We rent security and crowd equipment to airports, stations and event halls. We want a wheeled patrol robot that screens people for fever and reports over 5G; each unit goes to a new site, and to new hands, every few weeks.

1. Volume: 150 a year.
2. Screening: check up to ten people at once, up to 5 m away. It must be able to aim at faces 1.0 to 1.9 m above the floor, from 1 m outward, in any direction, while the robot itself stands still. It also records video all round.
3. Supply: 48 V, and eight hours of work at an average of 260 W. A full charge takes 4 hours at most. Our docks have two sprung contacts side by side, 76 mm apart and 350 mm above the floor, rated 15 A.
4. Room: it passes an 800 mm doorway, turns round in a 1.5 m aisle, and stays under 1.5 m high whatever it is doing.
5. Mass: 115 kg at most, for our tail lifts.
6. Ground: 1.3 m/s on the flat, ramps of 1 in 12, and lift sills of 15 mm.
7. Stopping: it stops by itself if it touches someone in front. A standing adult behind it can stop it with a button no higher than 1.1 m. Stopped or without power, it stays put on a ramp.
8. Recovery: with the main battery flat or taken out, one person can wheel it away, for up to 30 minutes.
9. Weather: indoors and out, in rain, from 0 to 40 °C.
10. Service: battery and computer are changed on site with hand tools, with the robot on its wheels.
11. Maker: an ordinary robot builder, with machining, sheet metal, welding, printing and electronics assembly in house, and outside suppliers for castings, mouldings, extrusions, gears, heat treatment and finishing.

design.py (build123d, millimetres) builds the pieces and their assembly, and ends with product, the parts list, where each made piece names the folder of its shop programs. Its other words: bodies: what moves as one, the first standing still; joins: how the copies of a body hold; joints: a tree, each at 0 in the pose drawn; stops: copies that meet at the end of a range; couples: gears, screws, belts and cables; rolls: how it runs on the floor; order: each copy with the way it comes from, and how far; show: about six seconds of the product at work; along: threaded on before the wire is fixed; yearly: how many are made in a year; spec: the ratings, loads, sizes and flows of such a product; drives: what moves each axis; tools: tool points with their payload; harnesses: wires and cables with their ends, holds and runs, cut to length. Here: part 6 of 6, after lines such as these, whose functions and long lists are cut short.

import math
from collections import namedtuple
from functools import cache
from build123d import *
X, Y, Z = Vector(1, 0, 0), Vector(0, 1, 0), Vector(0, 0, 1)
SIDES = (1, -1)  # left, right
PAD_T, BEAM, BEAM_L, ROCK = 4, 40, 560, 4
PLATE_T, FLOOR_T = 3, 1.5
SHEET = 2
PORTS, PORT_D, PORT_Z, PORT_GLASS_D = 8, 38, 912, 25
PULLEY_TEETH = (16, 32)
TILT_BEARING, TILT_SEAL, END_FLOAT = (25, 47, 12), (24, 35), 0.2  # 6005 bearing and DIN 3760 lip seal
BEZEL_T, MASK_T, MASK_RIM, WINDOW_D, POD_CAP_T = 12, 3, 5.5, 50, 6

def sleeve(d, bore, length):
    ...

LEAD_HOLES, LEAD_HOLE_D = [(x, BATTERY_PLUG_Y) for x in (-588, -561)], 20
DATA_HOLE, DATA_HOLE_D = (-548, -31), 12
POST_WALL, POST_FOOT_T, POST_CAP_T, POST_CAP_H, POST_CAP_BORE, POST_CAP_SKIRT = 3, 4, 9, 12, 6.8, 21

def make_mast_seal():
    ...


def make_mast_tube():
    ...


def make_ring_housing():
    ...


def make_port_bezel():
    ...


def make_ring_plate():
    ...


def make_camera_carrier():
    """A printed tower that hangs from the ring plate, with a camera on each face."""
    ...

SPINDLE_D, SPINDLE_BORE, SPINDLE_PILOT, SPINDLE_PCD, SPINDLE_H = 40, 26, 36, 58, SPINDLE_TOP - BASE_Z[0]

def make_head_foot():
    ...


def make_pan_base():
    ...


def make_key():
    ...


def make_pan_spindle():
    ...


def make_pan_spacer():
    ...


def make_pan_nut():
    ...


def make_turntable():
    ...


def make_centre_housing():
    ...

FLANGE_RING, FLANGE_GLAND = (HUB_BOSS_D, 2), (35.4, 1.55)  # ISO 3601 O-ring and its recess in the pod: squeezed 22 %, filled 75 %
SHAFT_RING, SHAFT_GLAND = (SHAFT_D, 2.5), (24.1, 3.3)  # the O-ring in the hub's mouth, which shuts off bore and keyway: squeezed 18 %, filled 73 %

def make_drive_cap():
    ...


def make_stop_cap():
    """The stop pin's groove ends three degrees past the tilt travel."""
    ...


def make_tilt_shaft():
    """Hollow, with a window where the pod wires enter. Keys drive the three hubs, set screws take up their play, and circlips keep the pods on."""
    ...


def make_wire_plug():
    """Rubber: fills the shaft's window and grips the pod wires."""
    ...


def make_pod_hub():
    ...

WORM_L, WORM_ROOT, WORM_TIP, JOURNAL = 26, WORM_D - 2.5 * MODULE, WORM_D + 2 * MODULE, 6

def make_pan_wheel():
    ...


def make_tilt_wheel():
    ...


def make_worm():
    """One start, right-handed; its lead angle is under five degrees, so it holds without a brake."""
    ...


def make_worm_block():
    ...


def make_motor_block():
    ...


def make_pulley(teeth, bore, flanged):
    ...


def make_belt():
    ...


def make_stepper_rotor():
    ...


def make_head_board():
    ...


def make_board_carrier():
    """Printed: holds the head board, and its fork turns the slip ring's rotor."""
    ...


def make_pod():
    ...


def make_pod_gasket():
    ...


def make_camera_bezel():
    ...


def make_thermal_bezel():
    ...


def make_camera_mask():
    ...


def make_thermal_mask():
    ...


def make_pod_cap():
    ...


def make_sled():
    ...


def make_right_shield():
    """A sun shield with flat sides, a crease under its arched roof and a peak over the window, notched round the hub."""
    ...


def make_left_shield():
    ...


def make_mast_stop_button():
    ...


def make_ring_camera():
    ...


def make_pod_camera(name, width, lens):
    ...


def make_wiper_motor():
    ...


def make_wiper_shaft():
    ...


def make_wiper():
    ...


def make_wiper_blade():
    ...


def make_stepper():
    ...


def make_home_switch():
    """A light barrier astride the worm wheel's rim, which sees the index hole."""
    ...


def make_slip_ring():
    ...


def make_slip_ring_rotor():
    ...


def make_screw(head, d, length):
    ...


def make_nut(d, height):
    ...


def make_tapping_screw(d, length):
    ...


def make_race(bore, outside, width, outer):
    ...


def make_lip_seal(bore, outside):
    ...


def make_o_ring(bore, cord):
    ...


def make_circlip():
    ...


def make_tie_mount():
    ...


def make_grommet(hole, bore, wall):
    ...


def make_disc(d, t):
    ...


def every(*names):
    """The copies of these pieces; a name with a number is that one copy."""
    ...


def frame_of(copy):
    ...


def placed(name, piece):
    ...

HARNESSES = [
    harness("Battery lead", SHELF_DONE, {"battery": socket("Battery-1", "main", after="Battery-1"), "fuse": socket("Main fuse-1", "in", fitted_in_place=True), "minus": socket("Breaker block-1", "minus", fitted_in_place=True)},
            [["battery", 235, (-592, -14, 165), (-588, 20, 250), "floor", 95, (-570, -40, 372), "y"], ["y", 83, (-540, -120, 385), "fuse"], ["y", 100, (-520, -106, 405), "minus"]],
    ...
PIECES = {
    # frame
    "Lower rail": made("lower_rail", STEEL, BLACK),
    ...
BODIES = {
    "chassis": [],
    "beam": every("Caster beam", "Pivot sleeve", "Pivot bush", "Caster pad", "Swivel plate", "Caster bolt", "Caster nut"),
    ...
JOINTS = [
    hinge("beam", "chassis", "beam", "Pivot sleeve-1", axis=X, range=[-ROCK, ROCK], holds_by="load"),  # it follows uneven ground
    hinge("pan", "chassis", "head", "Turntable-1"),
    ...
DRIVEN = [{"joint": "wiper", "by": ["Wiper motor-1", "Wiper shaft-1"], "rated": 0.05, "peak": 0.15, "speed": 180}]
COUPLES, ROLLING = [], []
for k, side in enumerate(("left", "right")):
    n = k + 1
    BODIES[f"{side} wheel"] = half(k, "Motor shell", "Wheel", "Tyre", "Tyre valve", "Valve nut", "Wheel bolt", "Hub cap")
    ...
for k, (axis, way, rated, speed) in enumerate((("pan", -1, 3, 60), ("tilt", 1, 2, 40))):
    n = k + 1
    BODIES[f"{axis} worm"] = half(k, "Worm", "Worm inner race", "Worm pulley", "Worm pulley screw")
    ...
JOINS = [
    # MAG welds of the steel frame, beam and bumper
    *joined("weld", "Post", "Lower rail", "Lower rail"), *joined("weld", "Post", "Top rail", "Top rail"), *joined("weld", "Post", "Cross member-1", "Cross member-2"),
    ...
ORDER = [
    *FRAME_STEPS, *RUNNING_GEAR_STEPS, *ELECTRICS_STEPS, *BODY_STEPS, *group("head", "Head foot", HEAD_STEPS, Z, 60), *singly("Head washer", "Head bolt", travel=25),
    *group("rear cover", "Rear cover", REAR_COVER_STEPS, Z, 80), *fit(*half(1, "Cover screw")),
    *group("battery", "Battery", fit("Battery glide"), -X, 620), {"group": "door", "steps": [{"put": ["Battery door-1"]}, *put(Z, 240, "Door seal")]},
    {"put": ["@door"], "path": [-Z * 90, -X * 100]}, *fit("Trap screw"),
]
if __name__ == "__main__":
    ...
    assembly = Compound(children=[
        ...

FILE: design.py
        *placed("Mast tube", make_mast_tube()),  # Mast tube
        *placed("Mast screw", make_screw("cap", 6, 20)),  # Mast screw
        *placed("Mast seal", make_mast_seal()),  # Mast seal
        *placed("Ring housing", make_ring_housing()),  # Ring housing
        *placed("Ring screw", make_screw("sunk", 4, 8)),  # Ring screw
        *placed("Port bezel", make_port_bezel()),  # Port bezel
        *placed("Port glass", make_disc(PORT_GLASS_D, 2)),  # Port glass
        *placed("Mast stop button", make_mast_stop_button()),  # Mast stop button
        *placed("Mast stop nut", make_nut(22, 4)),  # Mast stop nut
        *placed("Ring plate", make_ring_plate()),  # Ring plate
        *placed("Ring plate screw", make_screw("sunk", 4, 20)),  # Ring plate screw
        *placed("Camera carrier", make_camera_carrier()),  # Camera carrier
        *placed("Carrier screw", make_screw("button", 4, 12)),  # Carrier screw
        *placed("Ring camera", make_ring_camera()),  # Ring camera
        *placed("Ring camera screw", make_tapping_screw(2.2, 6.5)),  # Ring camera screw
        *placed("Head foot", make_head_foot()),  # Head foot
        *placed("Head washer", sleeve(16, 8.4, 1.6)),  # Head washer

        *placed("Head bolt", make_screw("cap", 8, 20)),  # Head bolt
        *placed("Pan base", make_pan_base()),  # Pan base
        *placed("Base screw", make_screw("sunk", 4, 20)),  # Base screw
        *placed("Pan seal", make_lip_seal(120, 140)),  # Pan seal
        *placed("Pan spindle", make_pan_spindle()),  # Pan spindle
        *placed("Spindle screw", make_screw("sunk", 5, 16)),  # Spindle screw
        *placed("Pan inner race", make_race(40, 68, 15, False)),  # Pan inner race
        *placed("Pan outer race", make_race(40, 68, 15, True)),  # Pan outer race
        *placed("Pan spacer", make_pan_spacer()),  # Pan spacer
        *placed("Turntable", make_turntable()),  # Turntable
        *placed("Pan key", make_key()),  # Pan key
        *placed("Pan wheel", make_pan_wheel()),  # Pan wheel
        *placed("Pan wheel screw", make_screw("set", 5, 6)),  # Pan wheel screw
        *placed("Pan nut", make_pan_nut()),  # Pan nut
        *placed("Slip ring", make_slip_ring()),  # Slip ring
        *placed("Slip ring rotor", make_slip_ring_rotor()),  # Slip ring rotor
        *placed("Slip ring screw", make_screw("button", 3, 8)),  # Slip ring screw
        *placed("Board carrier", make_board_carrier()),  # Board carrier
        *placed("Board carrier screw", make_screw("button", 4, 10)),  # Board carrier screw
        *placed("Head board", make_head_board()),  # Head board
        *placed("Head board screw", make_tapping_screw(2.9, 9.5)),  # Head board screw
        *placed("Centre housing", make_centre_housing()),  # Centre housing
        *placed("Band screw", make_screw("sunk", 4, 16)),  # Band screw
        *placed("Motor block", make_motor_block()),  # Motor block
        *placed("Worm block", make_worm_block()),  # Worm block
        *placed("Block screw", make_screw("button", 4, 12)),  # Block screw
        *placed("Block dowel", make_disc(3, 12)),  # Block dowel
        *placed("Worm", make_worm()),  # Worm
        *placed("Worm inner race", make_race(6, 19, 6, False)),  # Worm inner race
        *placed("Worm outer race", make_race(6, 19, 6, True)),  # Worm outer race
        *placed("Stepper", make_stepper()),  # Stepper
        *placed("Stepper rotor", make_stepper_rotor()),  # Stepper rotor
        *placed("Stepper screw", make_screw("button", 3, 12)),  # Stepper screw
        *placed("Motor pulley", make_pulley(PULLEY_TEETH[0], 5, flanged=True)),  # Motor pulley
        *placed("Worm pulley", make_pulley(PULLEY_TEETH[1], JOURNAL, flanged=False)),  # Worm pulley
        *placed("Motor pulley screw", make_screw("set", 3, 4)),  # Motor pulley screw
        *placed("Worm pulley screw", make_screw("set", 3, 4)),  # Worm pulley screw
        *placed("Belt", make_belt()),  # Belt
        *placed("Home switch", make_home_switch()),  # Home switch
        *placed("Home switch screw", make_screw("button", 3, 8)),  # Home switch screw
        *placed("Drive cap", make_drive_cap()),  # Drive cap
        *placed("Stop cap", make_stop_cap()),  # Stop cap
        *placed("Cap screw", make_screw("sunk", 3, 12)),  # Cap screw
        *placed("Tilt seal", make_lip_seal(*TILT_SEAL)),  # Tilt seal
        *placed("Tilt inner race", make_race(*TILT_BEARING, False)),  # Tilt inner race
        *placed("Tilt outer race", make_race(*TILT_BEARING, True)),  # Tilt outer race
        *placed("Tilt shaft", make_tilt_shaft()),  # Tilt shaft
        *placed("Wire plug", make_wire_plug()),  # Wire plug
        *placed("Tilt key", make_key()),  # Tilt key
        *placed("Tilt wheel", make_tilt_wheel()),  # Tilt wheel
        *placed("Tilt wheel screw", make_screw("set", 5, 6)),  # Tilt wheel screw
        *placed("Pod hub", make_pod_hub()),  # Pod hub
        *placed("Flange O-ring", make_o_ring(*FLANGE_RING)),  # Flange O-ring
        *placed("Shaft O-ring", make_o_ring(*SHAFT_RING)),  # Shaft O-ring
        *placed("Stop pin", make_disc(4, 8)),  # Stop pin
        *placed("Hub screw", make_screw("sunk", 4, 12)),  # Hub screw
        *placed("Hub set screw", make_screw("set", 5, 6)),  # Hub set screw
        *placed("Circlip", make_circlip()),  # Circlip
        *placed("Pod", make_pod()),  # Pod
        *placed("Pod gasket", make_pod_gasket()),  # Pod gasket
        *placed("Thermal bezel", make_thermal_bezel()),  # Thermal bezel
        *placed("Camera bezel", make_camera_bezel()),  # Camera bezel
        *placed("Bezel screw", make_screw("sunk", 3, 16)),  # Bezel screw
        *placed("Thermal mask", make_thermal_mask()),  # Thermal mask
        *placed("Camera mask", make_camera_mask()),  # Camera mask
        *placed("Thermal window", make_disc(WINDOW_D, MASK_T)),  # Thermal window
        *placed("Camera window", make_disc(WINDOW_D, MASK_T)),  # Camera window
        *placed("Sled", make_sled()),  # Sled
        *placed("Sled screw", make_screw("button", 3, 8)),  # Sled screw
        *placed("Thermal core", make_pod_camera("Thermal core", 40, 40)),  # Thermal core
        *placed("Zoom camera", make_pod_camera("Zoom camera", 44, 38)),  # Zoom camera
        *placed("Camera screw", make_screw("button", 3, 6)),  # Camera screw
        *placed("Wiper motor", make_wiper_motor()),  # Wiper motor
        *placed("Wiper shaft", make_wiper_shaft()),  # Wiper shaft
        *placed("Wiper", make_wiper()),  # Wiper
        *placed("Wiper blade", make_wiper_blade()),  # Wiper blade
        *placed("Wiper screw", make_screw("sunk", 3, 16)),  # Wiper screw
        *placed("Pod cap", make_pod_cap()),  # Pod cap
        *placed("Pod cap screw", make_screw("sunk", 3, 12)),  # Pod cap screw
        *placed("Left shield", make_left_shield()),  # Left shield
        *placed("Right shield", make_right_shield()),  # Right shield
        *placed("Shield screw", make_screw("button", 3, 8)),  # Shield screw
        *placed("Tie mount", make_tie_mount()),  # Tie mount
        *placed("Trunk grommet", sleeve(SPINDLE_BORE + 0.8, 8.8, 8)),  # Trunk grommet
        *placed("Floor grommet", make_grommet(LEAD_HOLE_D, 9, FLOOR_T)),  # Floor grommet
        *placed("Data grommet", make_grommet(DATA_HOLE_D, 2.9, FLOOR_T)),  # Data grommet
        *placed("Deck grommet", make_grommet(LEAD_HOLE_D, 8, SHEET)),  # Deck grommet
        *placed("Lidar grommet", make_grommet(20, 4.3, POST_WALL + 1.5)),  # Lidar grommet
    ])

product = {
    "name": "5G patrol robot with fever screening",
    "yearly": 150,
    "pieces": PIECES,
    "bodies": BODIES,
    "joins": JOINS,
    "joints": JOINTS,
    "couples": COUPLES,
    "drives": DRIVEN,
    "stops": [{"joint": "beam", "at": s * ROCK, "between": ["Caster beam-1", stop]} for s, stop in zip(SIDES, every("Beam stop"))],
    "rolls": {"along": X, "wheels": ROLLING},
    "tools": [{"on": "Thermal window-1", "at": frame_of("Thermal window-1").origin, "payload_kg": 0}],  # it carries only its sensors
    "harnesses": HARNESSES,
    "order": ORDER,
    "show": [
        {"move": {"roll": 700}, "seconds": 1.5}, {"move": {"pan": 55, "tilt": 15}, "seconds": 1}, {"move": {"pan": -55, "tilt": -20}, "seconds": 2},
        {"move": {"pan": 0, "tilt": 50, "wiper": -116}, "seconds": 1.8}, {"move": {"roll": 1400, "tilt": 0, "wiper": 0}, "seconds": 1.5},
    ],
    "spec": {"grams": 90000, "size": [950, 700, 1270], "volts": 48, "watts": 260, "run_hours": 8},
}
